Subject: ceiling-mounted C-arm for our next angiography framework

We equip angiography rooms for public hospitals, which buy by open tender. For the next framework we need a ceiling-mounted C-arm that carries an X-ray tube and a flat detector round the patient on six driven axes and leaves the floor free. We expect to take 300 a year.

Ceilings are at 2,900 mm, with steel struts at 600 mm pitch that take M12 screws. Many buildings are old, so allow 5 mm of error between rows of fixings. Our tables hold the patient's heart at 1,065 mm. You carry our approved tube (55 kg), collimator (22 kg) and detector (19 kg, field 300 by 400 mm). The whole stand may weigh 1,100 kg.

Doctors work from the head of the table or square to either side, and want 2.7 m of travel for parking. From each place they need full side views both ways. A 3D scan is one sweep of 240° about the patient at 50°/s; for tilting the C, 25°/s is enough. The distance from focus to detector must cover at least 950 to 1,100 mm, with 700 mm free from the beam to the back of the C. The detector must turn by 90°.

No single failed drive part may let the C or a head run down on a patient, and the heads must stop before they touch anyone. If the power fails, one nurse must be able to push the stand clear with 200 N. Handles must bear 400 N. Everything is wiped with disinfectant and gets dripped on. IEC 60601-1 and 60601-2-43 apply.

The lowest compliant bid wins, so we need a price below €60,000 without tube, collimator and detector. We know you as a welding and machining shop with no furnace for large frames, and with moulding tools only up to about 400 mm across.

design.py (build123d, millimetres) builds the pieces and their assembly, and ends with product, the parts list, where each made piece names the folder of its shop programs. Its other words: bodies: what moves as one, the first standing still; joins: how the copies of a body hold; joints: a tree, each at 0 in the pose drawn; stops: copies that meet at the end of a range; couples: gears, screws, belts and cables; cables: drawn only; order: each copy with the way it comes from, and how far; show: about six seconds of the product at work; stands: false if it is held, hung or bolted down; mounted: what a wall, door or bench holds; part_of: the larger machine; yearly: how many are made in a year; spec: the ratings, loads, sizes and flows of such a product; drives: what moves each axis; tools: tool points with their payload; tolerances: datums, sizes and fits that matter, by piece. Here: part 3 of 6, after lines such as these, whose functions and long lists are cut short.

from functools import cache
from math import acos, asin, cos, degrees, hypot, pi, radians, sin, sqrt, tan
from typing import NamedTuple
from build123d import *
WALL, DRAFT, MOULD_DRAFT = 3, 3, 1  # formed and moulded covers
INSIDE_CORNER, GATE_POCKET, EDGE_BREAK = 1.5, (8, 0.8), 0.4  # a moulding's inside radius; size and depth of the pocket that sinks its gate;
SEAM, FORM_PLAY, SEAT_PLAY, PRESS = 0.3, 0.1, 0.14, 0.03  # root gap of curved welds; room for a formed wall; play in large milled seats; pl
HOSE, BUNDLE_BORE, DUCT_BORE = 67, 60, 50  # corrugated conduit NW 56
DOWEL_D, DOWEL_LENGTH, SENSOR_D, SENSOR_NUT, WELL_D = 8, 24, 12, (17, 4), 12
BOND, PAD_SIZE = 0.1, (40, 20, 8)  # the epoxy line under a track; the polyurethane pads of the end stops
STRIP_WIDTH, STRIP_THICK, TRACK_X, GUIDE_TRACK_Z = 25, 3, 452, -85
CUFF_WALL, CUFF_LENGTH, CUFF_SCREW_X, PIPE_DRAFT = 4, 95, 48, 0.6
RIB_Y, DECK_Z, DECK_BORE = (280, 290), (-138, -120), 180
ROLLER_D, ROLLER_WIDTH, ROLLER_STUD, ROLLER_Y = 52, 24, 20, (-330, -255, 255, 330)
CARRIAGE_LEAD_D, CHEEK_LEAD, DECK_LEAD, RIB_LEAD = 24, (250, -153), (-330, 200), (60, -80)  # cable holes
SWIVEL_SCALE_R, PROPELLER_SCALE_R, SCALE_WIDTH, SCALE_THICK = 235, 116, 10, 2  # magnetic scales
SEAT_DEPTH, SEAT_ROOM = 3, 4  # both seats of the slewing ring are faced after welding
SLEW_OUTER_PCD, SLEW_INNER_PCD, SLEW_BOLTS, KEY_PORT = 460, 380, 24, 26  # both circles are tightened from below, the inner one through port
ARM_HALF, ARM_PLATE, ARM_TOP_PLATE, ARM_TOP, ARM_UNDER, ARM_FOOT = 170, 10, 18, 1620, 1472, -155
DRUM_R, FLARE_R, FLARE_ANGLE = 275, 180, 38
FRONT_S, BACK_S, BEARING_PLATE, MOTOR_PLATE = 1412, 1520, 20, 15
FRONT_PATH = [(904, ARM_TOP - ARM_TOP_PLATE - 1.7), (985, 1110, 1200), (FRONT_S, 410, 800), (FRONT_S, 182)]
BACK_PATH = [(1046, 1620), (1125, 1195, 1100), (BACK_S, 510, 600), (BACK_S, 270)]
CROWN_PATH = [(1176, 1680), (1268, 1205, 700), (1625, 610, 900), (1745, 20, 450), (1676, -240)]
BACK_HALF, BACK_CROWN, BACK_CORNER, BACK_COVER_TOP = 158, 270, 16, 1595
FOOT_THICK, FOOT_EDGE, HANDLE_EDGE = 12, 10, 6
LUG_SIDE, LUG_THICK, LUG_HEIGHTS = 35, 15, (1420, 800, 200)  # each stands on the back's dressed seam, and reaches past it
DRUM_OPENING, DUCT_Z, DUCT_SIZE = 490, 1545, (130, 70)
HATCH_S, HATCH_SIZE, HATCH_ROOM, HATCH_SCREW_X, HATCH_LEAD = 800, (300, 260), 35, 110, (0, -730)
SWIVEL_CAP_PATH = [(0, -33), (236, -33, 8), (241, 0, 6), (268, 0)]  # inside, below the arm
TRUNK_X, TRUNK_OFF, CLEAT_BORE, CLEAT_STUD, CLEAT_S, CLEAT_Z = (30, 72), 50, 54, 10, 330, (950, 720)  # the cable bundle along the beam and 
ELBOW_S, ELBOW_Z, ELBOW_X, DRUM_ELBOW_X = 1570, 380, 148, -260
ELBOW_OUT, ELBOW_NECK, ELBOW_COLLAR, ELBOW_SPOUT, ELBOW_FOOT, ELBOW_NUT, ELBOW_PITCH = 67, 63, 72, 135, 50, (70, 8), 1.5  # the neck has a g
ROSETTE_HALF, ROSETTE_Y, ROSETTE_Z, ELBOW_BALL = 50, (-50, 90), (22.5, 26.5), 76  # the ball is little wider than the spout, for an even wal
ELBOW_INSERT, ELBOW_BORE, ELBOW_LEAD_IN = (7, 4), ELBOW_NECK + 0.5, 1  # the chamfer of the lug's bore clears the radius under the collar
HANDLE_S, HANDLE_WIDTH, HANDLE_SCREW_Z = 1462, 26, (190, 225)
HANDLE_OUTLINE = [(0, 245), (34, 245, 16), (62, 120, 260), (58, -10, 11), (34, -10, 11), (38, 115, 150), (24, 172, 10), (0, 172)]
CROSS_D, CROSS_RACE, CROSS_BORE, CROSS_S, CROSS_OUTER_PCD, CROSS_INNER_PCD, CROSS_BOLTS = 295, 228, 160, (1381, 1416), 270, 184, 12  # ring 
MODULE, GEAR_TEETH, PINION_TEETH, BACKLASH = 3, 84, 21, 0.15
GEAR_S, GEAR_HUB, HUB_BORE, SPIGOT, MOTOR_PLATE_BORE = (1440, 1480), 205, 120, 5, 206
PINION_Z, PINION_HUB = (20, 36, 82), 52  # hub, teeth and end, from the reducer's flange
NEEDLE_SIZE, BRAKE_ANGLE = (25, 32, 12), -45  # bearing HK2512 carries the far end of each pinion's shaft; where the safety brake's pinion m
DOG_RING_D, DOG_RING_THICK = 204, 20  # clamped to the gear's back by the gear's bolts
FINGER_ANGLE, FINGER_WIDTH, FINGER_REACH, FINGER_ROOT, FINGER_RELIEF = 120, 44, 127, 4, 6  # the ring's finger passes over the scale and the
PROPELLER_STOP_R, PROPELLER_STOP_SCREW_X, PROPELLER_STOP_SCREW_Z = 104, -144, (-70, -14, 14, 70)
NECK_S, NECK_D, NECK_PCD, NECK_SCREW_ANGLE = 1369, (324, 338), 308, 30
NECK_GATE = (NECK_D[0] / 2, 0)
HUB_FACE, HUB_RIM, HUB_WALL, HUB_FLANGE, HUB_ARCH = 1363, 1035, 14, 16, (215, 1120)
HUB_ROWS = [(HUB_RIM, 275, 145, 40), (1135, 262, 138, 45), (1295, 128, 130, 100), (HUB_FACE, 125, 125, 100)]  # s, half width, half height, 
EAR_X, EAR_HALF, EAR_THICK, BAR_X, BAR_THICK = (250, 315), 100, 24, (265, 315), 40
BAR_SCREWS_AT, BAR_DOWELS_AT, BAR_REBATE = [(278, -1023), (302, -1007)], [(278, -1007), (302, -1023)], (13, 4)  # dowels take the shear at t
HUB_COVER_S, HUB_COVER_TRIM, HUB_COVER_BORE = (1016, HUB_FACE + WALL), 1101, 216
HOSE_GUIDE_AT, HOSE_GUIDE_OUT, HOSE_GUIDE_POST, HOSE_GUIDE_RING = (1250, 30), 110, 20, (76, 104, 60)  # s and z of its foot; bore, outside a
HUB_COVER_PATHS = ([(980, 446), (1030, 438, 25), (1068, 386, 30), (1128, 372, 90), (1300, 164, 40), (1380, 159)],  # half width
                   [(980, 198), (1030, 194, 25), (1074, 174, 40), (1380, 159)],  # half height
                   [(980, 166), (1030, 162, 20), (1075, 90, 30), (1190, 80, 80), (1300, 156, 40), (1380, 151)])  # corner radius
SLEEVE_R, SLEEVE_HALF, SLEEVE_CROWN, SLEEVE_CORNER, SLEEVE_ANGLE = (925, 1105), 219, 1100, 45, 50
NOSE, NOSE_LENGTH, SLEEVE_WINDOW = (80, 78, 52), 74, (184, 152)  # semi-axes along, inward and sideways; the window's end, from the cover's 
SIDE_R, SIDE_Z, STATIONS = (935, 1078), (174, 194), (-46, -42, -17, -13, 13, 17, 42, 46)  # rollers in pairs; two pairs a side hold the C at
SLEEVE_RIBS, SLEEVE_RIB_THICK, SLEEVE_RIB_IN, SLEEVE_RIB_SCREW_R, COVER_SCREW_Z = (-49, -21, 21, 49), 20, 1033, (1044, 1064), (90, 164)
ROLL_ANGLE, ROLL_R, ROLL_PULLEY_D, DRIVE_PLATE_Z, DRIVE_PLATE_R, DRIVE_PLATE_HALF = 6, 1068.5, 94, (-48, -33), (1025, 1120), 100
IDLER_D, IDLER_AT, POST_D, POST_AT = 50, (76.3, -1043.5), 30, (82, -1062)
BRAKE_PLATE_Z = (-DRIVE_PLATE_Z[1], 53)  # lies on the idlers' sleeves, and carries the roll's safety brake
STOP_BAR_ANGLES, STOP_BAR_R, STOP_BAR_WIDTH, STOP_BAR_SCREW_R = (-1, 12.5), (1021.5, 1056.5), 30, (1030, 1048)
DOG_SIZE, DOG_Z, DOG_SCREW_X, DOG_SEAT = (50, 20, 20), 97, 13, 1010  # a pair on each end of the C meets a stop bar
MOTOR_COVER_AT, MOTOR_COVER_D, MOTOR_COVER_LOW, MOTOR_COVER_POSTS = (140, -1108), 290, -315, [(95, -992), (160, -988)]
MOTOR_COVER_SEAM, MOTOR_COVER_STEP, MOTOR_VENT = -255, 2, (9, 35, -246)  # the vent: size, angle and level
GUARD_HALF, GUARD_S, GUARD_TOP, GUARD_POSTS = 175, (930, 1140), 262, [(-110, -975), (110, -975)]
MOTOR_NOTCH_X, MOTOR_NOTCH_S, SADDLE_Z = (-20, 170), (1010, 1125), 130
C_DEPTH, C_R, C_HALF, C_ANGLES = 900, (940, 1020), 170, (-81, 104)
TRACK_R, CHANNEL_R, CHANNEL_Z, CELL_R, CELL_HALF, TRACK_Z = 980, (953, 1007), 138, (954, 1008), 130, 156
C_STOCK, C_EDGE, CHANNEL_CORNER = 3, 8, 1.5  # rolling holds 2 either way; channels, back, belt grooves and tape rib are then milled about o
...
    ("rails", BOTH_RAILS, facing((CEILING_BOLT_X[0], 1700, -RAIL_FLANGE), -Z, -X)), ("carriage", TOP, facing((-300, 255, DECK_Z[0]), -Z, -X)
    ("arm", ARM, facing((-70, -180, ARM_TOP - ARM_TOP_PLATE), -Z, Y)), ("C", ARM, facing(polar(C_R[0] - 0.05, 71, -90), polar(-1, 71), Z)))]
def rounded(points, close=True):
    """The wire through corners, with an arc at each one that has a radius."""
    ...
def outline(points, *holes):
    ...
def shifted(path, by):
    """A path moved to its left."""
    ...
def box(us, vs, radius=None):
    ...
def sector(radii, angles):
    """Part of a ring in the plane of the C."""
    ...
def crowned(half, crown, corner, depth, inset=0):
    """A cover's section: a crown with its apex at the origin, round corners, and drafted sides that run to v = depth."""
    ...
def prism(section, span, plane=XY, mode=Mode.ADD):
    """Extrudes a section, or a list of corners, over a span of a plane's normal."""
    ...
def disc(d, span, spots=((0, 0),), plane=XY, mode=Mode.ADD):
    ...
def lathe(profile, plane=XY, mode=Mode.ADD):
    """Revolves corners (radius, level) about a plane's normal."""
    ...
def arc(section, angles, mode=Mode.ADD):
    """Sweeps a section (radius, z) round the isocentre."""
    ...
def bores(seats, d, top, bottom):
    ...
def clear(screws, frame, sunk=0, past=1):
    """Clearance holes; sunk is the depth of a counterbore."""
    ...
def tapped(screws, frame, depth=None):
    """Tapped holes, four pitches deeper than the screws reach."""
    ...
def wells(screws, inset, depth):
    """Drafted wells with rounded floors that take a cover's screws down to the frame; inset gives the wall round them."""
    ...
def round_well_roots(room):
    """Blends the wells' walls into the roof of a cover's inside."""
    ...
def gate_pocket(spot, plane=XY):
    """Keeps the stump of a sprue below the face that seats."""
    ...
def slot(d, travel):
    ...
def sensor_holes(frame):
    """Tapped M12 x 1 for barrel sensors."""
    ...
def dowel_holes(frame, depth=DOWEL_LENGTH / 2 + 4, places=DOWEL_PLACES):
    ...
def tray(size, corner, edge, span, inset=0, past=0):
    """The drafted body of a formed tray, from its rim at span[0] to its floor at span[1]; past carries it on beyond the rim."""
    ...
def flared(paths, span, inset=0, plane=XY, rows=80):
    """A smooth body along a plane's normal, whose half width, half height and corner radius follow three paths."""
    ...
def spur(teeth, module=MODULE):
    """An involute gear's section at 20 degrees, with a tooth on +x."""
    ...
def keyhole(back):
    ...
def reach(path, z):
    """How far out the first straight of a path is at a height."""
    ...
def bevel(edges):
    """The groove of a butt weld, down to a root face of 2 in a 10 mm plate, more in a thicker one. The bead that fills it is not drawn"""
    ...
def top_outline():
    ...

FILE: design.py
def arm_top():
    span = (ARM_TOP - ARM_TOP_PLATE, ARM_TOP)
    with BuildPart() as top:
        prism(top_outline(), span)
        disc(DECK_BORE, span, mode=CUT)
        lathe(box([d / 2 for d in ARM_SEAT], (ARM_TOP - SEAT_DEPTH, ARM_TOP)), mode=CUT)
        disc(2 * CARRIAGE_LEAD_D, span, [HATCH_LEAD], mode=CUT)
        disc(4, span, grid(both(HATCH_SCREW_X), [-HATCH_S]), mode=CUT)
        clear(ARM_BOLTS, ARM)
        tapped(TOP_CAP_SCREWS, ARM, ARM_TOP_PLATE)
        tapped(EARTH_SCREWS[2], ARM, ARM_TOP_PLATE)
        bores([ARM.inverse() * CLEAT_PLACES[0]], CLEAT_STUD, 1, -ARM_TOP_PLATE)
        tapped(BOARD_SCREWS[1], ARM, ARM_TOP_PLATE)
        disc(KEY_PORT, span, circle(SLEW_INNER_PCD, 4, 45), mode=CUT)
        dowel_holes(ARM)
    return top.part


def make_arm_top():
    with BuildPart() as top:
        add(arm_top())
        bevel(top.faces().group_by(Axis.Z)[-1].sort_by(SortBy.AREA)[-1].outer_wire().edges())
    return top.part


def arm_bottom():
    span = (ARM_UNDER, ARM_UNDER + ARM_PLATE)
    with BuildPart() as bottom:
        prism(keyhole(reach(FRONT_PATH, span[1])), span)
        disc(DRUM_OPENING, span, mode=CUT)
        tapped(SWIVEL_CAP_SCREWS, ARM, ARM_PLATE + 1)
    return bottom.part


def make_arm_bottom():
    """Its square end meets the front in a corner, which takes a fillet weld."""
    with BuildPart() as bottom:
        add(arm_bottom())
        bevel(bottom.faces().sort_by(Axis.Z)[0].outer_wire().edges().sort_by(Axis.Y)[1:])
    return bottom.part


def bearing_plate():
    span, seat = (FRONT_S, FRONT_S + BEARING_PLATE), (CROSS_D + SEAT_PLAY) / 2
    with BuildPart() as plate:
        prism(box(both(ARM_IN), (ARM_FOOT, FRONT_PATH[-1][1])), span, OUT)
        disc(CROSS_RACE + 6, span, plane=OUT, mode=CUT)
        lathe([(0, FRONT_S), (seat + 0.5, FRONT_S), (seat, FRONT_S + 0.5), (seat, CROSS_S[1]), (0, CROSS_S[1])], OUT, CUT)
        tapped(CROSS_BOLTS_OUTER, ARM)
        tapped(NECK_SCREWS, ARM, BEARING_PLATE)
        tapped(FOOT_CAP_SCREWS, ARM)
    return plate.part


def make_bearing_plate():
    inside = FRONT_S + BEARING_PLATE
    with BuildPart() as plate:
        add(bearing_plate())
        disc(NEEDLE_SIZE[1], (inside - NEEDLE_SIZE[2] - 1, inside), PINION_SPOTS, OUT, CUT)  # N7, bored in line with the motor plate's pilots
        bevel(plate.faces().sort_by(Axis.Y)[-1].outer_wire().edges().sort_by(Axis.Z)[1:])
    return plate.part


def motor_plate():
    span = (BACK_S - MOTOR_PLATE, BACK_S)
    with BuildPart() as plate:
        prism(box(both(ARM_IN), (ARM_FOOT, BACK_PATH[-1][1])), span, OUT)
        disc(MOTOR_PLATE_BORE, span, plane=OUT, mode=CUT)
        disc(PROPELLER_DRIVE.pilot, span, [(0, CENTRES)], OUT, CUT)
        disc(PROPELLER_BRAKE.pilot, span, [BRAKE_AT], OUT, CUT)
        tapped(PROPELLER_SCREWS, ARM)
        tapped(PROPELLER_BRAKE_SCREWS, ARM)
        clear(PROPELLER_STOP_SCREWS, ARM)
        sensor_holes(ARM)
        tapped(FOOT_CAP_SCREWS, ARM)
    return plate.part


def make_motor_plate():
    with BuildPart() as plate:
        add(motor_plate())
        bevel(plate.faces().sort_by(Axis.Y)[0].outer_wire().edges().sort_by(Axis.Z)[1:])
    return plate.part


def make_cover_lug():
    with BuildPart() as lug:
        with BuildSketch(XY.offset(-WALL)):
            RectangleRounded(LUG_SIDE, LUG_SIDE, 2)
            Circle(BACK_COVER_SCREWS.d / 2, mode=CUT)
        extrude(amount=-LUG_THICK)
    return lug.part


def elbow_lug():
    half = ELBOW_COLLAR / 2 + 6
    with BuildPart() as lug:
        prism([(ELBOW_FOOT, -half), (ELBOW_FOOT, half), (-half, half, 30), (-half, -half, 30)], (-ARM_PLATE, 0))
        disc(ELBOW_BORE, (-ARM_PLATE, 0), mode=CUT)
    return lug.part


def make_elbow_lug():
    with BuildPart() as lug:
        add(elbow_lug())
        chamfer(lug.edges().group_by(SortBy.LENGTH)[-1], ELBOW_LEAD_IN)
    return lug.part


def elbow_bores():
    """The spout's bore with its round end, and the neck's: the two cores of the mould."""
    spout, neck, lean = HOSE / 2 + 0.2, ELBOW_NECK / 2 - CUFF_WALL, tan(radians(PIPE_DRAFT))
    with BuildPart() as first:
        lathe([(0, -spout), (spout - spout * lean, -spout, spout - 0.5), (spout + ELBOW_SPOUT * lean, ELBOW_SPOUT), (0, ELBOW_SPOUT)], SPOUT)
    with BuildPart() as second:
        lathe([(0, ELBOW_END), (neck + (ELBOW_OUT - ELBOW_END) * lean, ELBOW_END), (neck, ELBOW_OUT), (0, ELBOW_OUT)])
    return first.part, second.part


def elbow_body(stock=0):
    """Thread, collar, a panel that hides the opening in the cover, and the spout with its ball head."""
    out, neck, rim, (low, high), (foot, head) = HOSE / 2 + CUFF_WALL, ELBOW_NECK / 2, ROSETTE_HALF, ROSETTE_Z, ROSETTE_Y
    with BuildPart() as body:
        prism([(0, low), (rim, low + 1), (rim, high - 1), (0, high), (-rim, high - 1), (-rim, low + 1)], both(2 * head), OUT)
        prism([(0, foot - 1), (rim, foot, 8), (rim, head, 8), (0, head + 1), (-rim, head, 8), (-rim, foot, 8)], (0, ELBOW_OUT), mode=KEEP)
        lathe([(0, ELBOW_END), (neck, ELBOW_END), (neck, -stock, INSIDE_CORNER), (ELBOW_COLLAR / 2, -stock / 2), (ELBOW_COLLAR / 2, 2.7),
               (neck, 3, INSIDE_CORNER), (neck, ELBOW_OUT), (0, ELBOW_OUT)])
        disc(2 * out, (0, ELBOW_SPOUT), plane=SPOUT)
        with Locations(SPOUT.location):
            Sphere(ELBOW_BALL / 2)
        for levels, radius in ((ROSETTE_Z, INSIDE_CORNER), ((ELBOW_OUT - out, ELBOW_OUT), 1)):
            round_neck = body.edges().filter_by(lambda edge: abs(hypot((edge @ 0.5).X, (edge @ 0.5).Y) - neck) < 0.01)
            fillet(round_neck.filter_by_position(Axis.Z, *levels), radius)
    return body.part


def make_hose_elbow():
    with BuildPart() as elbow:
        add(elbow_body())
        for bore in elbow_bores():
            add(bore, mode=CUT)
        bores(ELBOW_SCREWS.seats(ELBOW_PLACES[0]), ELBOW_INSERT[0], 1, -ELBOW_SCREWS.length)
    return elbow.part


def make_handle():
    with BuildPart() as handle:
        prism(HANDLE_OUTLINE, both(HANDLE_WIDTH / 2), OUT)
        fillet([edge for face in handle.faces().filter_by(Axis.Y) for edge in face.edges() if edge.center().X > 1], HANDLE_EDGE)
        clear(HANDLE_SCREWS, HANDLE_PLACES[0], sunk=40)
    return handle.part


def back_body(inset):
    """The back cover's section, swept along its crown."""
    path = PROFILE * rounded(CROWN_PATH, close=False)
    with BuildPart() as body:
        sweep(Plane(path @ 0, x_dir=-X, z_dir=path % 0) * crowned(BACK_HALF, BACK_CROWN, BACK_CORNER, 260 + inset, inset), path)
    return body.part


def back_rim():
    return shifted([(reach(BACK_PATH, ARM_TOP + 60), ARM_TOP + 60), *BACK_PATH[1:-1], (BACK_S, ARM_FOOT - 60)], 1)


def elbow_slot():
    half = ELBOW_NECK / 2 + 2
    return [(BACK_S - 30, ELBOW_Z + half), (ELBOW_S + half, ELBOW_Z + half, half - 1), (ELBOW_S + half, ELBOW_Z - half, half - 1), (BACK_S - 30, ELBOW_Z - half)]


def make_back_cover():
    rim = back_rim()
    with BuildPart() as cover:
        add(back_body(0))
        add(back_body(WALL), mode=CUT)
        prism([*rim, (2000, rim[-1][1]), (2000, rim[0][1])], both(2 * ARM_HALF), PROFILE, KEEP)
        prism(box((0, 2000), (ARM_FOOT + 0.5, BACK_COVER_TOP)), both(2 * ARM_HALF), PROFILE, KEEP)
        prism(elbow_slot(), (-2 * ARM_HALF, 0), PROFILE, CUT)
        clear(BACK_COVER_SCREWS, ARM)
    return cover.part


def top_cap_body(inset=0, past=0):
    apex, low, high = reach(CROWN_PATH, BACK_COVER_TOP), BACK_COVER_TOP + 0.5, ARM_TOP + 16
    roof = shifted([(apex - 230, high), (apex - 120, high, 200), (apex + 5, low + 8)], -inset)
    with BuildPart() as body:
        extrude(Pos(0, -apex, low - past) * crowned(BACK_HALF, BACK_CROWN, BACK_CORNER, 210 - inset, inset), high - low + 5, dir=Z, taper=DRAFT)
        prism([*roof, (roof[-1][0], low - 5), (roof[0][0], low - 5)], both(DRUM_R), PROFILE, KEEP)
        front_corners = body.faces().sort_by(Axis.Y)[-1].edges().sort_by(Axis.Z)[1:3]
        eaves = [edge for face in body.faces() if 0 < face.normal_at().Z < 0.5 for edge in face.edges() if edge.bounding_box().min.Z > low + 1]
        fillet([*eaves, *front_corners], INSIDE_CORNER + WALL - inset)
        wells(TOP_CAP_SCREWS, inset, 30)
        if inset:
            round_well_roots(body)
    return body.part


def make_top_cap():
    with BuildPart() as cap:
        add(top_cap_body())
        add(top_cap_body(WALL, 1), mode=CUT)
        prism([(0, ARM_TOP), (BACK_PATH[0][0] + 1, ARM_TOP), (reach(BACK_PATH, BACK_COVER_TOP) + 1, BACK_COVER_TOP), (0, BACK_COVER_TOP)], both(DRUM_R), PROFILE, CUT)
        clear(TOP_CAP_SCREWS, ARM)
    return cap.part


def foot_outline():
    apex = reach(CROWN_PATH[::-1], ARM_FOOT)
    return Pos(0, -apex) * crowned(BACK_HALF - 1, BACK_CROWN, BACK_CORNER, apex - FRONT_S - 1)


def make_foot_cap():
    with BuildPart() as cap:
        prism(foot_outline(), (ARM_FOOT - FOOT_THICK, ARM_FOOT))
        fillet(cap.edges().group_by(Axis.Z)[0].sort_by(Axis.Y)[:-1], FOOT_EDGE)
        clear(FOOT_CAP_SCREWS, ARM, sunk=7)
    return cap.part


def make_swivel_cap():
    edge = SWIVEL_CAP_PATH[-1][0] + WALL
    with BuildPart() as cap:
        lathe([*SWIVEL_CAP_PATH[:-1], (edge, 0), (edge, -WALL, 2.5), *shifted(SWIVEL_CAP_PATH, -WALL)[-2::-1]], XY.offset(ARM_UNDER))
        clear(SWIVEL_CAP_SCREWS, ARM)
    return cap.part


def hatch_body(inset=0, past=0):
    return tray(HATCH_SIZE, 25, 9, (0.5, HATCH_ROOM + WALL), inset, past)


def make_hatch():
    with BuildPart() as hatch:
        add(hatch_body())
        add(hatch_body(WALL, 1), mode=CUT)
        clear(HATCH_SCREWS, ARM * Pos(0, -HATCH_S, ARM_TOP))
    return hatch.part


def make_neck_ring():
    small, large, bore, root = NECK_D[0] / 2, NECK_D[1] / 2, CROSS_D / 2 + 0.5, FRONT_S - WALL
    with BuildPart() as ring:
        lathe([(bore, FRONT_S), (large, FRONT_S), (large - 0.3, root, 2), (small + 1.5, root, 1.5), (small + 1, NECK_S, 1), (small - 1.5, NECK_S),
               (small - 2, root, INSIDE_CORNER), (bore + 0.3, root)], OUT)
        clear(NECK_SCREWS, ARM)
        gate_pocket(NECK_GATE, OUT.offset(FRONT_S))
    return ring.part


def gear_profile():
    """The propeller gear's blank from its spigot to its back: radius, distance out."""
    spigot, hub, tip, nose = CROSS_BORE / 2 - 0.01, GEAR_HUB / 2, MODULE * (GEAR_TEETH / 2 + 1), CROSS_S[1] - SPIGOT
    return [(spigot - 1, nose), (spigot, nose + 1), (spigot, CROSS_S[1]), (hub - 1, CROSS_S[1]), (hub, CROSS_S[1] + 1), (hub, GEAR_S[0]), (tip, GEAR_S[0]), (tip, GEAR_S[1])]


def make_propeller_gear():
    hub = gear_profile()[:-2]
    with BuildPart() as gear:
        prism(spur(GEAR_TEETH), GEAR_S)
        lathe([(0, hub[0][1]), *hub, (0, GEAR_S[0])])
        disc(HUB_BORE, (hub[0][1], GEAR_S[1]), mode=CUT)
        clear(GEAR_BOLTS, ARM * OUT.location)
    return gear.part


def make_propeller_pinion():
    drive = PROPELLER_DRIVE
    with BuildPart() as pinion:
        prism(spur(PINION_TEETH), PINION_Z[1:])
        disc(PINION_HUB, PINION_Z[:2])
        keyed_bore(drive)  # keyway to DIN 6885
        disc(6, (0, PINION_HUB), [(0, sum(PINION_Z[:2]) / 2)], OUT, CUT)
    return pinion.part


def make_propeller_dog():
    """Turns with the gear. Its finger meets the stop's pads."""
    rim, (low, high) = DOG_RING_D / 2, DOG_RING_S
    with BuildPart() as dog:
        with BuildSketch(XY.offset(low)) as plan:
            Circle(rim)
            Rectangle(FINGER_REACH, FINGER_WIDTH, align=(Align.MIN, Align.CENTER))
            fillet(plan.vertices().group_by(Axis.X)[-2], FINGER_ROOT)
            Circle(HUB_BORE / 2, mode=CUT)
        extrude(amount=high - low)
        lathe(box((rim, 2 * rim), (low, low + FINGER_RELIEF)), mode=CUT)
        clear(GEAR_BOLTS, PROPELLER_DOG)
    return dog.part

def make_propeller_stop():
    """Ends the propeller's turn both ways, with its back against the arm's side. The read head passes through it."""
    near, far = PROPELLER_STOP_R, PROPELLER_STOP_R + PAD_SIZE[0] + FINGER_ROOT
    flank = [(near, PAD_SEAT), (far, PAD_SEAT, FINGER_ROOT), (far, -PAD_SEAT)]
    upper, lower = ([(*tuple(Vector(u, side * v).rotate(Axis.Z, FINGER_ANGLE - end))[:2], *r) for u, v, *r in flank] for end, side in zip(PROPELLER_ENDS, SIDES))
    with BuildPart() as stop:
        prism([*upper, (-ARM_IN, upper[-1][1]), (-ARM_IN, lower[-1][1]), *lower[::-1]], PROPELLER_STOP_S, OUT)
        disc(SENSOR_D + 2, PROPELLER_STOP_S, [(-PROPELLER_SCALE_R, 0)], OUT, CUT)
        tapped(PROPELLER_STOP_SCREWS, ARM)
    return stop.part


# ---------------------------------------------------------------- hub and sleeve
def hub_bell(rows, inset=0):
    with BuildPart() as bell:
        loft([OUT.offset(s) * outline(box(both(wide - inset), both(high - inset), corner - inset)) for s, wide, high, corner in rows], ruled=True)
    return bell.part


def hub_arch(low):
    """The drafted block that opens the bell's two flanks for the roll drive."""
    half, top = HUB_ARCH
    with BuildPart() as arch:
        prism([(-half - (top - low) * LEAN, -low), (-half, -top, 25), (half, -top, 25), (half + (top - low) * LEAN, -low)], both(200))
        prism([(low, -185 - (top - low) * LEAN), (top, -185), (top, 185), (low, 185 + (top - low) * LEAN)], both(300), PROFILE, KEEP)
    return arch.part


def hub_room(low):
    with BuildPart() as room:
        add(hub_bell([(low, *HUB_ROWS[0][1:]), *HUB_ROWS[:-1], (HUB_FACE - HUB_FLANGE, *HUB_ROWS[-1][1:])], HUB_WALL))
        fillet(room.edges().group_by(Axis.Y)[0], 6)
    return room.part


def hub_ears(low):
    for side in SIDES:
        extrude(OUT.offset(low) * outline(box(sorted(side * x for x in EAR_X), both(EAR_HALF), 12)), HUB_RIM + EAR_THICK - low, taper=2)


def make_hub_frame():
    spigot, nose = (CROSS_BORE - SEAT_PLAY) / 2, CROSS_S[0] + SPIGOT
    with BuildPart() as hub:
        add(hub_bell(HUB_ROWS))
        hub_ears(HUB_RIM)
        lathe([(0, HUB_FACE), (GEAR_HUB / 2, HUB_FACE), (GEAR_HUB / 2, CROSS_S[0]), (spigot, CROSS_S[0]), (spigot, nose - 0.5), (spigot - 0.5, nose), (0, nose)], OUT)
        add(hub_room(HUB_RIM - 10), mode=CUT)
        add(hub_arch(HUB_RIM - 10), mode=CUT)
        disc(HUB_BORE, (HUB_RIM, nose), plane=OUT, mode=CUT)
        tapped(GEAR_BOLTS, ARM, 40)
        tapped(HUB_BOLTS, ARM)
        bores([ARM.inverse() * place for place in HUB_PILLAR_PLACES], HUB_COVER_SCREWS.d, 1, -HUB_WALL - 1)
        bores([ARM.inverse() * HOSE_GUIDE], CLEAT_STUD, 1, -HUB_WALL)
        dowel_holes(ARM, EAR_THICK + 1)
    return hub.part


def make_hub_bar():
    with BuildPart() as bar:
        prism(box(BAR_X, (-HUB_RIM, BAR_THICK - HUB_RIM)), both(SIDE_Z[0]))
        prism(box((0, BAR_X[0] + BAR_REBATE[0]), (BAR_THICK - HUB_RIM - BAR_REBATE[1], 0)), both(SIDE_Z[0]), mode=CUT)
        clear(HUB_BOLTS, ARM, sunk=14)
        tapped(BAR_SCREWS, ARM)
        dowel_holes(ARM, BAR_THICK + 1, DOWEL_PLACES[4:6])
        dowel_holes(ARM, places=DOWEL_PLACES[6:])
    return bar.part


def sleeve_cheek(span):
    prism(sector(SIDE_R, both(SLEEVE_ANGLE)), span)
    bores([ARM.inverse() * place for place in ROLLER_BUSH_PLACES], BUSH_D, SIDE_Z[1] - SIDE_Z[0], 0)
    disc(EDGE_LEAD_D, span, [tuple(polar(*EDGE_LEAD))[:2]], mode=CUT)
    clear(BAR_SCREWS, ARM)
    clear(RIB_SCREWS, ARM)
    clear(STOP_BAR_SCREWS, ARM)
    clear(NIP_SCREWS, ARM)
    dowel_holes(ARM, DOWEL_LENGTH)


def make_upper_cheek():
    with BuildPart() as cheek:
        sleeve_cheek(SIDE_Z)
        tapped(GUARD_SCREWS, ARM)
    return cheek.part


def make_lower_cheek():
    span, room = (-SIDE_Z[1], -SIDE_Z[0]), ROLL_DRIVE.box / 2 + 3
    with BuildPart() as cheek:
        sleeve_cheek(span)
        prism(Rot(0, 0, ROLL_ANGLE) * outline(box(both(room), (-ROLL_R - room, room - ROLL_R), 12)), span, mode=CUT)
        clear(POST_SCREWS, ARM)
        tapped(MOTOR_COVER_SCREWS, ARM)
        tapped(FLANK_SCREWS, ARM)
    return cheek.part


def make_roller_bush():
    """Turning its hexagon moves a roller to its track. It is short of the cheek, so that the stud's nut clamps both."""
    flats, height = BUSH_HEAD
    with BuildPart() as bush:
        disc(BUSH_D - BUSH_PLAY, (0, BUSH_LENGTH))
        chamfer(bush.edges().sort_by(Axis.Z)[-1], 0.5)
        hexagon(flats, (-height, 0))
        disc(ROLLER_STUD, both(C_STUD_LENGTH), [(BUSH_THROW, 0)], mode=CUT)
    return bush.part


def make_stud_keeper():
    """Its slots hold the flats of a pair of studs toward the isocentre, and let each slide that way."""
    pair = (STATIONS[1] - STATIONS[0]) / 2
    with BuildPart() as keeper:
        prism(box(*(both(size / 2) for size in KEEPER_SIZE[:2]), 8), (0, KEEPER_SIZE[2]))
        for a in both(pair):
            opening = outline(box(both(STUD_FLATS / 2 + 0.1), both(ROLLER_STUD / 2 + 2 * BUSH_THROW), 3))
            prism(Pos(Y * TRACK_R + polar(TRACK_R, a)) * Rot(0, 0, a) * opening, (0, KEEPER_SIZE[2]), mode=CUT)
    return keeper.part


def make_nip_tongue():
    length, width, depth = NIP_TONGUE
    with BuildPart() as tongue:
        prism(box(both(length / 2), both(width / 2)), (-depth, 0))
        tapped(NIP_SCREWS, NIP_PLACES[0], depth)
        tapped(NIP_PLATE_SCREWS, NIP_PLACES[0], depth)
    return tongue.part


def make_nip_plate():
    with BuildPart() as plate:
        prism(box((NIP_PLATE_FROM, NIP_TONGUE[0] / 2), both(NIP_PLATE_WIDTH / 2), 4), (0, NIP_PLATE_THICK))
        clear(NIP_PLATE_SCREWS, NIP_PLACES[0])
    return plate.part


def sleeve_section(inset=0, sunk=0, narrowed=0):
    """The sleeve's section as (radius, z)."""
    depth = SLEEVE_R[1] - SLEEVE_R[0] + 40 + inset - sunk
    return Pos(SLEEVE_R[1] - sunk, 0) * Rot(0, 0, 90) * crowned(SLEEVE_HALF - narrowed, SLEEVE_CROWN, SLEEVE_CORNER - 0.8 * narrowed, depth, inset)


def make_sleeve_rib():
    with BuildPart() as rib:
        prism(sleeve_section(WALL + 0.1), both(SLEEVE_RIB_THICK / 2), PROFILE)
        prism(box((SLEEVE_RIB_IN, SLEEVE_R[1]), both(SIDE_Z[0])), both(SLEEVE_RIB_THICK), PROFILE, KEEP)
        tapped(RIB_SCREWS, RIB_PLACES[0])
        for place in RIB_PLACES[:2]:
            tapped(SLEEVE_SCREWS, place)
    return rib.part


def make_stop_bar():
    """Ends the roll. One of the two also carries the read head."""
    with BuildPart() as bar:
        prism(box(both(STOP_BAR_WIDTH / 2), [-r for r in STOP_BAR_R]), both(SIDE_Z[0]))
        tapped(STOP_BAR_SCREWS, STOP_BAR_PLACES[1])
        sensor_holes(STOP_BAR_PLACES[1])
    return bar.part


def make_drive_plate():
    with BuildPart() as plate:
        prism(box(both(DRIVE_PLATE_HALF), [-r for r in DRIVE_PLATE_R], 8), DRIVE_PLATE_Z)
        disc(ROLL_DRIVE.pilot, DRIVE_PLATE_Z, [(0, -ROLL_R)], mode=CUT)
        clear(ROLL_SCREWS, ROLL, sunk=9)
        clear(PLATE_SCREWS, ROLL)
        tapped(IDLER_SCREWS, ROLL)
    return plate.part


def make_brake_plate():
    with BuildPart() as plate:
        prism(box(both(DRIVE_PLATE_HALF), [-r for r in DRIVE_PLATE_R], 8), BRAKE_PLATE_Z)
        disc(ROLL_BRAKE.pilot, BRAKE_PLATE_Z, [(0, -ROLL_R)], mode=CUT)
        clear(ROLL_BRAKE_SCREWS, ROLL, sunk=8)
        clear(IDLER_SCREWS, ROLL)
    return plate.part


def make_drive_post():
    with BuildPart() as post:
        disc(POST_D, (-SIDE_Z[0], DRIVE_PLATE_Z[0]))
        chamfer(post.edges().filter_by(GeomType.CIRCLE), 1)
        tapped(POST_SCREWS, ROLL * Pos(*POST_AT))
        tapped(PLATE_SCREWS, ROLL * Pos(*POST_AT))
    return post.part


@cache
def sleeve_body(inset):
    """The tube-side half of the sleeve's skin: an arc that ends in a round nose."""
    along, inward, sideways = (size - inset for size in NOSE)
    end = Rot(0, 0, SLEEVE_ANGLE - 90) * Plane.XZ.location
    with BuildPart() as body:
        arc(sleeve_section(inset), (-4, SLEEVE_ANGLE))
        loft([end * Pos(0, 0, -along * sin(a)) * sleeve_section(inset, inward * (1 - cos(a)), sideways * (1 - cos(a))) for a in (radians(10 * k) for k in range(9))])
    return body.part


def sleeve_cover(holes):
    end = Plane(polar(0, 0), z_dir=polar(1, SLEEVE_ANGLE + 90))
    with BuildPart() as cover:
        add(sleeve_body(0))
        split(bisect_by=end.offset(NOSE_LENGTH), keep=Keep.BOTTOM)
        split(bisect_by=YZ.offset(0.5))
        add(sleeve_body(WALL), mode=CUT)
        disc(2 * SLEEVE_R[0], both(2 * SLEEVE_HALF), mode=CUT)
        prism(box((-SLEEVE_R[1], -SLEEVE_WINDOW[0]), both(SLEEVE_WINDOW[1]), 30), (SLEEVE_R[0], SLEEVE_R[1] + 10), OUT.rotated((0, 0, SLEEVE_MIDDLE)), CUT)
        for spots, side in holes:
            disc(WELL_D + 2 * WALL + 3, (side * SIDE_Z[1], side * GUARD_TOP), spots, mode=CUT)
        clear(SLEEVE_SCREWS, ARM)
        clear(FLANK_SCREWS, ARM)
    return cover.part


def motor_notch():
    return box(MOTOR_NOTCH_X, [-s for s in MOTOR_NOTCH_S], 12)


def make_tube_sleeve_cover():
    with BuildPart() as cover:
        add(sleeve_cover([(GUARD_POSTS, 1), (MOTOR_COVER_POSTS, -1)]))
        prism(motor_notch(), (MOTOR_COVER_LOW, 0), mode=CUT)
    return cover.part


def make_detector_sleeve_cover():
    with BuildPart() as cover:
        add(sleeve_cover([(GUARD_POSTS, 1)]).mirror(YZ))
    return cover.part


@cache
def hub_body(inset, past=0):
    with BuildPart() as body:
        add(flared(HUB_COVER_PATHS, (HUB_COVER_S[0] - past, HUB_COVER_S[1] - inset), inset, OUT))
        fillet(body.faces().sort_by(Axis.Y)[0].edges(), 9 - inset)
    return body.part


def hub_cover(side):
    """One half of the bell: side 1 toward the tube, -1 toward the detector."""
    with BuildPart() as cover:
        add(hub_body(0))
        add(hub_body(WALL, 20), mode=CUT)
        disc(2 * HUB_COVER_TRIM, both(2 * SLEEVE_HALF), mode=CUT)
        disc(HUB_COVER_BORE, (HUB_FACE - 5, FRONT_S), plane=OUT, mode=CUT)
        split(bisect_by=Plane(X * side / 2, z_dir=X * side))
        clear(HUB_COVER_SCREWS, ARM)
    return cover.part


def make_tube_hub_cover():
    with BuildPart() as cover:
        add(hub_cover(1))
        prism(motor_notch(), (MOTOR_COVER_LOW, 0), mode=CUT)
    return cover.part


def make_detector_hub_cover():
    with BuildPart() as cover:
        add(hub_cover(-1))
        bores([ARM.inverse() * HOSE_GUIDE], HOSE_GUIDE_POST + 2, HOSE_GUIDE_OUT, 0)
    return cover.part


def saddle_seat(screws):
    """The hub's and the sleeve's skin, with a gap, and with room for a cap's wells."""
    with BuildPart() as seat:
        add(hub_body(-1))
        arc(sleeve_section(-1), both(30))
        bores(screws.seats(ARM), 2 * WELL_D, 100, -WALL - 1)
    return seat.part


def saddle(body, screws):
    """Hollows a cap, and trims it to sit over the hub and the sleeve."""
    add(body())
    add(body(WALL, 1), mode=CUT)
    add(saddle_seat(screws), mode=CUT)
    clear(screws, ARM)


def motor_cover_body(inset=0, past=0):
    """A drum with a shallow step at its seam."""
    top, seam = past - SADDLE_Z, MOTOR_COVER_SEAM + inset
    wall = lambda z: MOTOR_COVER_D / 2 - inset + (z - MOTOR_COVER_LOW) * tan(radians(MOULD_DRAFT))
    with BuildPart() as body:
        lathe([(0, MOTOR_COVER_LOW + inset), (wall(MOTOR_COVER_LOW + inset) - MOTOR_COVER_STEP, MOTOR_COVER_LOW + inset, 8 - inset), (wall(seam) - MOTOR_COVER_STEP, seam), (wall(seam), seam),
               (wall(top), top), (0, top)], Plane((*MOTOR_COVER_AT, 0)))
        wells(MOTOR_COVER_SCREWS, inset, 130)
    return body.part


def motor_vent():
    return facing(Vector(MOTOR_COVER_AT) + polar(MOTOR_COVER_D / 2, *MOTOR_VENT[1:]), polar(1, MOTOR_VENT[1]))


def make_motor_cover():
    with BuildPart() as cover:
        saddle(motor_cover_body, MOTOR_COVER_SCREWS)
        bores([motor_vent()], MOTOR_VENT[0], WALL, -2 * WALL)
    return cover.part


def guard_body(inset=0, past=0):
    with BuildPart() as body:
        add(Pos(0, -sum(GUARD_S) / 2) * tray((2 * GUARD_HALF, GUARD_S[1] - GUARD_S[0]), 30, 6, (SADDLE_Z, GUARD_TOP), inset, past))
        wells(GUARD_SCREWS, inset, 80)
        if inset:
            round_well_roots(body)
    return body.part


def make_hose_guard():
    with BuildPart() as guard:
        saddle(guard_body, GUARD_SCREWS)
    return guard.part


# ---------------------------------------------------------------- the C
def mirrored(half):
    return half + [(p[0], -p[1], *p[2:]) for p in half[::-1]]


def c_section():
    """Outline and cell of the extrusion as (radius, z): a closed box with a roller channel in each side, and with stock in the channels and on its back."""
    inner, outer, floor = CHANNEL_R[0] + C_STOCK, CHANNEL_R[1] - C_STOCK, CHANNEL_Z + C_STOCK
    half = [(C_R[0], C_HALF, 2), (inner, C_HALF), (inner, floor, CHANNEL_CORNER), (outer, floor, CHANNEL_CORNER), (outer, C_HALF), (C_R[1] + C_STOCK, C_HALF, 2)]
    return mirrored(half), box(CELL_R, both(CELL_HALF))


def c_back():
    """What is milled off the back. It leaves round edges, and the belts' grooves with the tape's rib between them."""
    half = [(C_R[1] - C_EDGE, C_HALF + 1), (C_R[1] - C_EDGE, C_HALF), (C_R[1], C_HALF, C_EDGE), (C_R[1], BELT_GROOVE / 2), (GROOVE_R, BELT_GROOVE / 2),
            (GROOVE_R, TAPE_WIDTH / 2), (TAPE_R, TAPE_WIDTH / 2)]
    return mirrored([(C_R[1] + 2 * C_STOCK, C_HALF + 1), *half])


def track_line(radius, side, reach=1):
    """A line along a track. Its ends fall away from the rollers: straight on for the outer one (side 1), on half the radius for the inner. reach carries them further."""
    first, last = from_ends(RAMP_ANGLE)

    def ramp(angle, turn):
        if side > 0:
            return polar(radius, angle) + polar(TRACK_R * radians(turn), angle + 90)
        return polar(TRACK_R / 2, angle) + polar(radius - TRACK_R / 2, angle + 2 * turn)

    ends = [[ramp(angle, k * reach * RAMP_ANGLE) for k in steps] for angle, steps in ((first, (-1, -0.5, 0)), (last, (0, 0.5, 1)))]
    lead_in, lead_out = (Edge.make_line(spots[0], spots[2]) if side > 0 else Edge.make_three_point_arc(*spots) for spots in ends)
    return [lead_in, Edge.make_three_point_arc(*(polar(radius, a) for a in (first, C_MIDDLE, last))), lead_out]


def between(inner, outer):
    return Face(Wire([*inner, Edge.make_line(inner[-1] @ 1, outer[-1] @ 1), *outer[::-1], Edge.make_line(outer[0] @ 0, inner[0] @ 0)]))


def tube_well():
    return box(WELL_SPAN, both(WELL_HALF), 20)


def liner_section():
    floor, foot, (near, far) = C_DEPTH + LINER_WALL, C_R[0] - 0.05, (LINER_RIB_Z + z for z in both(LINER_RIB / 2))
    return mirrored([(C_DEPTH, LINER_HALF, 12), (foot, LINER_HALF), (foot, LINER_HALF - LINER_WALL), (floor, LINER_HALF - LINER_WALL, 8), (floor, far, 4), (foot, far), (foot, near), (floor, near, 4)])


def make_c_arc():
    channel = between(track_line(CHANNEL_R[0], -1, 1.3), track_line(CHANNEL_R[1], 1, 1.3))
    with BuildPart() as c:
        arc(outline(*c_section()), C_ANGLES)
        arc(outline(c_back()), from_ends(-1), CUT)
        for side in SIDES:
            prism(channel, (side * CHANNEL_Z, side * (C_HALF + 1)), mode=CUT)  # without the radius that the cutter leaves at the flanges' roots
        lips = [edge for edge in c.edges() if abs(edge.center().Z) > C_HALF - 0.01 and channel.outer_wire().distance_to((*tuple(edge @ 0.5)[:2], 0)) < 0.01]
        chamfer(lips, EDGE_BREAK)
        prism(tube_well(), (C_DEPTH, CELL_R[0] + 1), YZ.rotated((0, 0, WELL_ANGLE - 90)), CUT)
        for screws in (TONGUE_SCREWS, END_CAP_SCREWS, TRACK_SCREWS):
            clear(screws, ARM)
        for screws in (LINER_SCREWS, INLET_SCREWS, TUBE_BOLTS, SIDE_TRACK_SCREWS, EARTH_SCREWS[3]):
            tapped(screws, ARM, 20)
        bores([facing(polar(C_R[0], INLET_ANGLE, INLET_Z), polar(-1, INLET_ANGLE))], 24, 1, -20)
    return c.part


def make_c_liner():
    with BuildPart() as liner:
        arc(outline(liner_section()), (C_ANGLES[0], LINER_END))
        clear(LINER_SCREWS, ARM)
        clear(INLET_SCREWS, ARM)
        bores([facing(polar(C_DEPTH, INLET_ANGLE, INLET_Z), polar(-1, INLET_ANGLE))], DUCT_BORE, 2, -2 * LINER_WALL)
    return liner.part


def strip_radius(side):
    return CHANNEL_R[side > 0] - side * (BOND + STRIP_THICK / 2)


def track_strip(side):
    with BuildPart() as strip:
        prism(between(*(track_line(strip_radius(side) + r, side) for r in both(STRIP_THICK / 2))), both(STRIP_WIDTH / 2))
        tapped(TRACK_SCREWS, ARM * Pos(0, 0, TRACK_Z))
    return strip.part


def make_inner_track():
    return track_strip(-1)


def make_outer_track():
    return track_strip(1)


def make_side_track():
    """Lies on a channel's floor, under the axial rollers. Both ends are ground to ramps."""
    top, (drop, slope) = SIDE_TRACK_Z[1], SIDE_RAMP
    with BuildPart() as strip:
        prism(sector([TRACK_R + r for r in both(SIDE_TRACK_WIDTH / 2)], C_ANGLES), SIDE_TRACK_Z)
        for angle, run in zip(C_ANGLES, both(-drop / tan(radians(slope)))):
            prism([(run, top), (-run, top), (-run, top - 2 * drop)], C_R, OUT.rotated((0, 0, angle)), CUT)
        clear(SIDE_TRACK_SCREWS, ARM)
    return strip.part


def end_cap_pockets():
    """In its back: (outline, floor) for the tensioner and for each dog."""
    half, along = TENSIONER_WIDTH / 2 + 0.5, (C_END.inverse() * DOG_PLACES[2]).position.Z
    return [(box(both(half), (-20, 2 * (CLAMP_HALF + ANCHOR_SLOT)), 6), GROOVE_R - TENSIONER_THICK),
            *((box([y + d for d in both(DOG_SIZE[0] / 2 + 6)], [along + d for d in both(DOG_SIZE[1] / 2 + 0.1)], 6), DOG_SEAT) for y in both(DOG_Z))]

def make_end_cap():
    """The C's round nose. It carries the belts' tensioner and two dogs; its wide channels let the rollers out and in again."""
    nose = rounded(END_CAP_OUTLINE, close=False)
    with BuildPart() as cap:
        prism(END_CAP_OUTLINE, C_R, YZ)
        prism(outline(box(TONGUE_R, both(HEAD_HALF), 3), box(END_POCKET[0], both(END_POCKET[1]), 11)), (-END_SPIGOT, 0))
        for side in SIDES:
            prism(box(END_CHANNEL_R, (side * CHANNEL_Z, side * C_HALF)), (0, C_HALF), mode=CUT)
        on_nose = cap.edges().filter_by(lambda edge: (edge @ 0.5).Z > 1 and nose.distance_to((*tuple(edge @ 0.5)[1:], 0)) < 0.01)
        chamfer([edge for edge in on_nose if abs((edge % 0.5).X) < 0.5 or abs(abs(edge.center().Y) - CHANNEL_Z) < 0.01], EDGE_BREAK)
        for pocket, floor in end_cap_pockets():
            prism(pocket, (floor, C_R[1]), YZ, CUT)
        tapped(END_CAP_SCREWS, C_END)
        tapped(ANCHOR_SCREWS, C_END)
        tapped(DOG_SCREWS, C_END)
        clear(JACK_SCREWS, C_END, sunk=10)
    return cap.part


def tooth_gaps(frame):
    """Grooves for the teeth of the belts' ends."""
    for x in TOOTH_X:
        prism(Pos(x, 0) * Rot(0, 0, 90) * slot(BELT_TOOTH[0], BELT_GROOVE / 2), (-BELT_TOOTH[2], 0), Plane(frame), CUT)


def tensioner_slots(d):
    return [Pos(0, y) * slot(d, ANCHOR_SLOT) for y in both(TENSIONER_SCREW_Y)]


def make_belt_tensioner():
    """Two jack screws draw it along the end cap, and two more lock it."""
    with BuildPart() as slide:
        prism(box(both(CLAMP_HALF), both(TENSIONER_WIDTH / 2), 6), (-TENSIONER_THICK, 0))
        tooth_gaps(Pos(0, 0, 0))
        for d, depth in ((CLEARANCE[6], TENSIONER_THICK), (COUNTERBORE[6], TENSIONER_THICK / 2)):
            for opening in tensioner_slots(d):
                prism(opening, (-depth, 0), mode=CUT)
        tapped(BELT_SCREWS, CLAMP_PLACES[1])
        tapped(JACK_SCREWS, CLAMP_PLACES[1], 22)
    return slide.part


def make_belt_clamp():
    """Holds the teeth of both belts in their grooves."""
    with BuildPart() as clamp:
        prism(box(both(CLAMP_HALF), both(CLAMP_WIDTH / 2), 4), CLAMP_Z)
        clear(BELT_SCREWS, CLAMP_PLACES[0])
    return clamp.part


def make_roll_dog():
    with BuildPart() as dog:
        prism(box(both(DOG_SIZE[0] / 2), both(DOG_SIZE[1] / 2)), (0, DOG_SIZE[2]))
        clear(DOG_SCREWS, DOG_PLACES[0], sunk=10)
    return dog.part


def inlet_section():
    half = INLET_D / 2 + 4
    with BuildSketch() as section:
        add(outline(box(both(half), (-C_R[0], half - INLET_R), 36)))
        add(sector((C_DEPTH - INLET_EAR, C_DEPTH + 2), both(INLET_EAR_ANGLE)))
        Circle(C_DEPTH - 0.05, mode=KEEP)
        with Locations((0, -INLET_R)):
            Circle(INLET_D / 2 + 0.05, mode=CUT)
    return section.face()


def make_inlet_socket():
    """Sits on the C's liner, and leads the cables into the duct."""
    section = inlet_section()
    with BuildPart() as inlet:
        prism(section, INLET_SOCKET_Z)
        disc(DUCT_BORE, (INLET_R, C_R[0]), [(0, INLET_Z)], OUT, CUT)
        clear(INLET_SCREWS, INLET)
    return inlet.part


def make_inlet_bend():
    """A quarter bend that lifts the hose clear of the sleeve."""
    with BuildPart() as bend:
        with BuildSketch(XY.offset(-INLET_LEGS[0])):
            Circle(INLET_D / 2)
            Circle(INLET_D / 2 - CUFF_WALL, mode=CUT)
        sweep(path=OUT * rounded([(0, -INLET_LEGS[0]), (0, INLET_BEND, INLET_BEND), (INLET_BEND + INLET_LEGS[1], INLET_BEND)], close=False))
    return bend.part


def head_slice():
    """A slice of an extrusion: a hollow tongue that fits the C's cell, a shoulder, and the roof that the lift hangs from, with a haunch for its gussets."""
    end, span = C_ANGLES[0], both(HEAD_HALF)
    inner, outer = (tuple(polar(r, end))[:2] for r in (C_R[0], GROOVE_R - 0.5))
    with BuildPart() as head:
        prism([(-HEAD_R[1], HEAD_Y[1]), (-HEAD_R[0], HEAD_Y[1]), (-HEAD_R[0], GUSSET_Y[1]), (inner[0], GUSSET_Y[0], 30), inner, outer, (-HEAD_R[1], HEAD_Y[0])], span)
        prism(sector(TONGUE_R, (end - 0.5, end + TONGUE_ANGLE)), span)
        prism(sector((CELL_R[0] + 16, CELL_R[1] - 12), (end + 0.5, end + TONGUE_ANGLE - 0.8)), span, mode=CUT)
    return head.part


def head_pocket():
    """Between the gussets, for the column."""
    return box((HEAD_Y[0], HEAD_Y[1] + GUSSET_CORNER), both(HEAD_HALF - GUSSET_THICK), GUSSET_CORNER)


def make_head_bracket():
    end = C_ANGLES[0]
    with BuildPart() as head:
        add(head_slice())
        prism(head_pocket(), (-HEAD_R[0], -C_DEPTH), YZ, CUT)
        fillet(head.edges().filter_by(Axis.X).group_by(Axis.Y)[-1], HOUSING_CORNER)
        bores([facing(polar(LEAD_R, end), polar(1, end - 90))], LEAD_D, 40, -140)
        tooth_gaps(ARM.inverse() * CLAMP_PLACES[0])
        tapped(TONGUE_SCREWS, ARM)
        tapped(BELT_SCREWS, ARM)
        tapped(DOG_SCREWS, ARM)
        tapped(HOUSING_SCREWS, ARM)
        clear(MAST_SCREWS, ARM)
        clear(CASE_SCREWS, ARM)
    return head.part


# ---------------------------------------------------------------- tube end
def make_tube_cradle():
    frame = TUBE * Pos(CRADLE_X, 0, 0)
    with BuildPart() as cradle:
        with BuildSketch(YZ):
            Circle(C_R[0] - 0.05)
            add(outline(box(both(CRADLE_HALF), (CRADLE_TOP, C_R[1]), 6)), mode=KEEP)
        extrude(amount=CRADLE_THICK / 2, both=True)
        clear(TUBE_BOLTS, frame, past=3)
        tapped(TUBE_COVER_SCREWS, frame)
    return cradle.part


def mitred_spacer(length):
    """Its foot is mitred to the cover's draft."""
    with BuildPart() as spacer:
        with BuildSketch():
            Circle(SPACER_D / 2)
            Circle(SPACER_D / 2 - SPACER_WALL, mode=CUT)
        extrude(amount=-length - 2)
        split(bisect_by=Plane((0, 0, -length), z_dir=(LEAN, 0, 1)))
    return spacer.part


def make_cover_spacer():
    return mitred_spacer(SPACER_LENGTH)


def make_sleeve_spacer():
    return mitred_spacer(FLANK_SPACER)


def tube_body(inset):
    low = TUBE_COVER_PATH[-1][1] + 20
    path, half = shifted(TUBE_COVER_PATH, inset), lambda z: C_HALF + (z - TUBE_COVER_RIM) * LEAN - inset * hypot(1, LEAN)
    with BuildPart() as body:
        prism(path, both(2 * C_HALF), YZ)
        prism([(-half(low), low), (-half(600), 600), (half(600), 600), (half(low), low)], both(600), OUT, KEEP)
        flanks = body.faces().sort_by(Axis.X)
        fillet([edge for face in (flanks[0], flanks[-1]) for edge in face.edges() if edge.center().Z < TUBE_COVER_RIM], TUBE_COVER_EDGE - inset)
    return body.part


def seal_notch():
    return box((SEAL_R, C_R[1]), both(SEAL_HALF), 4)


def make_tube_cover():
    """Closed all round, and sealed to the C against drips."""
    seal_face, end_face = (Plane(TUBE.inverse() * ARM * face.location) for face in (SEAL_FACE, END_FACE))
    with BuildPart() as cover:
        add(tube_body(0))
        disc(2 * TUBE_COVER_RIM, both(2 * C_HALF), plane=YZ, mode=KEEP)
        add(tube_body(WALL), mode=CUT)
        prism(seal_notch(), both(SEAL_LENGTH), seal_face, CUT)
        prism(box((TUBE_COVER_TOE, C_R[1]), both(2 * C_HALF)), (0, C_HALF), end_face, CUT)
        prism(box(both(TUBE_COVER_OPENING / 2), both(TUBE_COVER_OPENING / 2), 20), (TOWER_Z[0], TUBE_PORT), mode=CUT)
        clear(TUBE_COVER_SCREWS, TUBE)
    return cover.part


def tower_body(inset=0, past=0):
    return tray(TOWER_SIZE, 45, TOWER_EDGE, (TOWER_Z[1] - FORM_PLAY, TOWER_Z[0]), inset, past)


def make_collimator_cover():
    with BuildPart() as cover:
        add(tower_body())
        add(tower_body(WALL, 1), mode=CUT)
        prism(box(both(WINDOW[0] / 2), both(WINDOW[1] / 2), 14), TOWER_Z, mode=CUT)
    return cover.part


def make_beam_window():
    with BuildPart() as window:
        with BuildSketch(XY.offset(TOWER_Z[0] + WALL)):
            RectangleRounded(*(side + 2 * WINDOW_LAP for side in WINDOW), 20)
        extrude(amount=1)
    return window.part


def make_window_bezel():
    with BuildPart() as bezel:
        with BuildSketch(XY.offset(TOWER_Z[0] - FORM_PLAY)):
            RectangleRounded(*BEZEL_SIZE[:2], 22)
            RectangleRounded(*WINDOW, 14, mode=CUT)
        extrude(amount=-BEZEL_SIZE[2])
    return bezel.part


# ---------------------------------------------------------------- detector end
def mast_section(stock=0):
    """Outline and void. The rails lie against the two sides of a land on its back."""
    (y0, y1), middle, land = MAST_Y, sum(MAST_Y) / 2, GUIDE_RAIL_X - GUIDE_RAIL_SIZE[0] / 2 + stock
    outer = [(land, y0 - MAST_LAND), (land, y0 - stock), (MAST_HALF, y0 - stock), (MAST_HALF, y1, 4)]
    void = [(50, y0 + MAST_WALL, 2), (50, middle - 11, 2), (MAST_HALF - 6, middle - 11, 2), (MAST_HALF - 6, middle + 11, 2), (50, middle + 11, 2), (50, y1 - MAST_WALL, 2)]
    return [half + [(-p[0], *p[1:]) for p in half[::-1]] for half in (outer, void)]


def make_lift_mast():
    with BuildPart() as mast:
        prism(outline(*mast_section()), MAST_Z)
        for y, z in zip(MAST_Y, MAST_LEADS):
            disc(LEAD_D, [d - y for d in both(MAST_WALL + 1)], [(0, z)], OUT, CUT)
        disc(SIDE_LEAD_D, (-MAST_HALF, 0), [(CHAIN_Y[0], MAST_LEADS[2])], YZ, CUT)
        for screws in (MAST_SCREWS, GUIDE_SCREWS, LIFT_STOP_SCREWS, FIXED_CHAIN_SCREWS):
            tapped(screws, BEAM)
    return mast.part


def make_lift_stop():
    """Its pad catches the nut bracket's nose, while the runners are still wholly on their rails."""
    with BuildPart() as stop:
        prism(box(LIFT_STOP_X, LIFT_STOP_Y), LIFT_STOP_Z)
        clear(LIFT_STOP_SCREWS, BEAM, sunk=13)
    return stop.part


def column_section():
    x, back, front, c = COLUMN_IN[0], COLUMN_IN[1] + SEAT_STOCK, COLUMN_IN[2] - SEAT_STOCK, COLUMN_CHAMFER
    half = [(x - c, back, 5), (x, back + c, 5), (x, front - c, 5), (x - c, front, 5)]
    return box(both(COLUMN_SIZE[0] / 2), both(COLUMN_SIZE[1] / 2), HOUSING_CORNER), half + [(-u, v, r) for u, v, r in half[::-1]]


def column_notch():
    return box(both(COLUMN_NOTCH[0] / 2), [COLUMN_Z[1] + z for z in both(COLUMN_NOTCH[1])], 10)


def column_seats():
    """Where the cutter runs along the two inner walls."""
    return COLUMN_IN[1] + SEAT_CUTTER / 2, COLUMN_IN[2] - SEAT_CUTTER / 2


def make_lift_column():
    with BuildPart() as column:
        prism(outline(*column_section()), COLUMN_Z)
        for y in column_seats():
            prism(Pos(0, y) * slot(SEAT_CUTTER, COLUMN_SEAT_HALF), (COLUMN_SEAT_Z, COLUMN_Z[1]), mode=CUT)
        prism(column_notch(), (0, COLUMN_SIZE[1]), OUT, CUT)
        disc(SIDE_LEAD_D, (-COLUMN_SIZE[1], 0), [COLUMN_LEAD], OUT, CUT)
        for screws in (RUNNER_SCREWS, KEY_SCREWS, BRACKET_SCREWS, MOVING_CHAIN_SCREWS):
            clear(screws, BEAM)
        tapped(FLOOR_SCREWS, BEAM)
        dowel_holes(BEAM)
    return column.part


def make_runner_key():
    """Dowelled to the column between the runners: a shoulder for each."""
    with BuildPart() as key:
        prism(box(both(GUIDE_RAIL_X - RUNNER_WIDTH / 2), (COLUMN_IN[1], COLUMN_IN[1] + KEY_THICK)), KEY_Z)
        tapped(KEY_SCREWS, BEAM, KEY_THICK + 1)
        dowel_holes(BEAM)
    return key.part


def case_pocket():
    return Pos((SCREW_AT[0] + LIFT_AT[0]) / 2, SCREW_AT[1]) * slot(CASE_POCKET, (LIFT_AT[0] - SCREW_AT[0]) / 2)


def make_gear_case():
    """Packed with grease, and closed by the head bracket."""
    with BuildPart() as case:
        prism(CASE_OUTLINE, CASE_Z)
        prism(case_pocket(), (CASE_FLOOR, CASE_Z[1]), mode=CUT)
        disc(SUPPORT_D, CASE_Z, [SCREW_AT], mode=CUT)
        disc(LIFT_DRIVE.pilot, CASE_Z, [LIFT_AT], mode=CUT)
        disc(CLEARANCE[6], (CASE_OUTLINE[0][0], SCREW_AT[0]), [(SCREW_AT[1], sum(SCREW_GEAR_Z[1:]) / 2)], YZ, CUT)  # for the set screw's key
        clear(LIFT_SCREWS, BEAM)
        tapped(SUPPORT_SCREWS, BEAM, CASE_FLOOR - CASE_Z[0] + 1)
        tapped(CASE_SCREWS, BEAM)
    return case.part


def make_nut_bracket():
    xs = [SCREW_AT[0] + x for x in both(NUT_BRACKET_WIDTH / 2)]
    with BuildPart() as bracket:
        prism(box(xs, NUT_BRACKET_Y), NUT_Z)
        prism(box(xs, (NUT_BRACKET_Y[0], NUT_NOSE_Y)), (NUT_Z[0], NUT_NOSE_Z), mode=CUT)
        disc(NUT_BORE, NUT_Z, [SCREW_AT], mode=CUT)
        tapped(NUT_SCREWS, BEAM)
        tapped(BRACKET_SCREWS, BEAM)
    return bracket.part
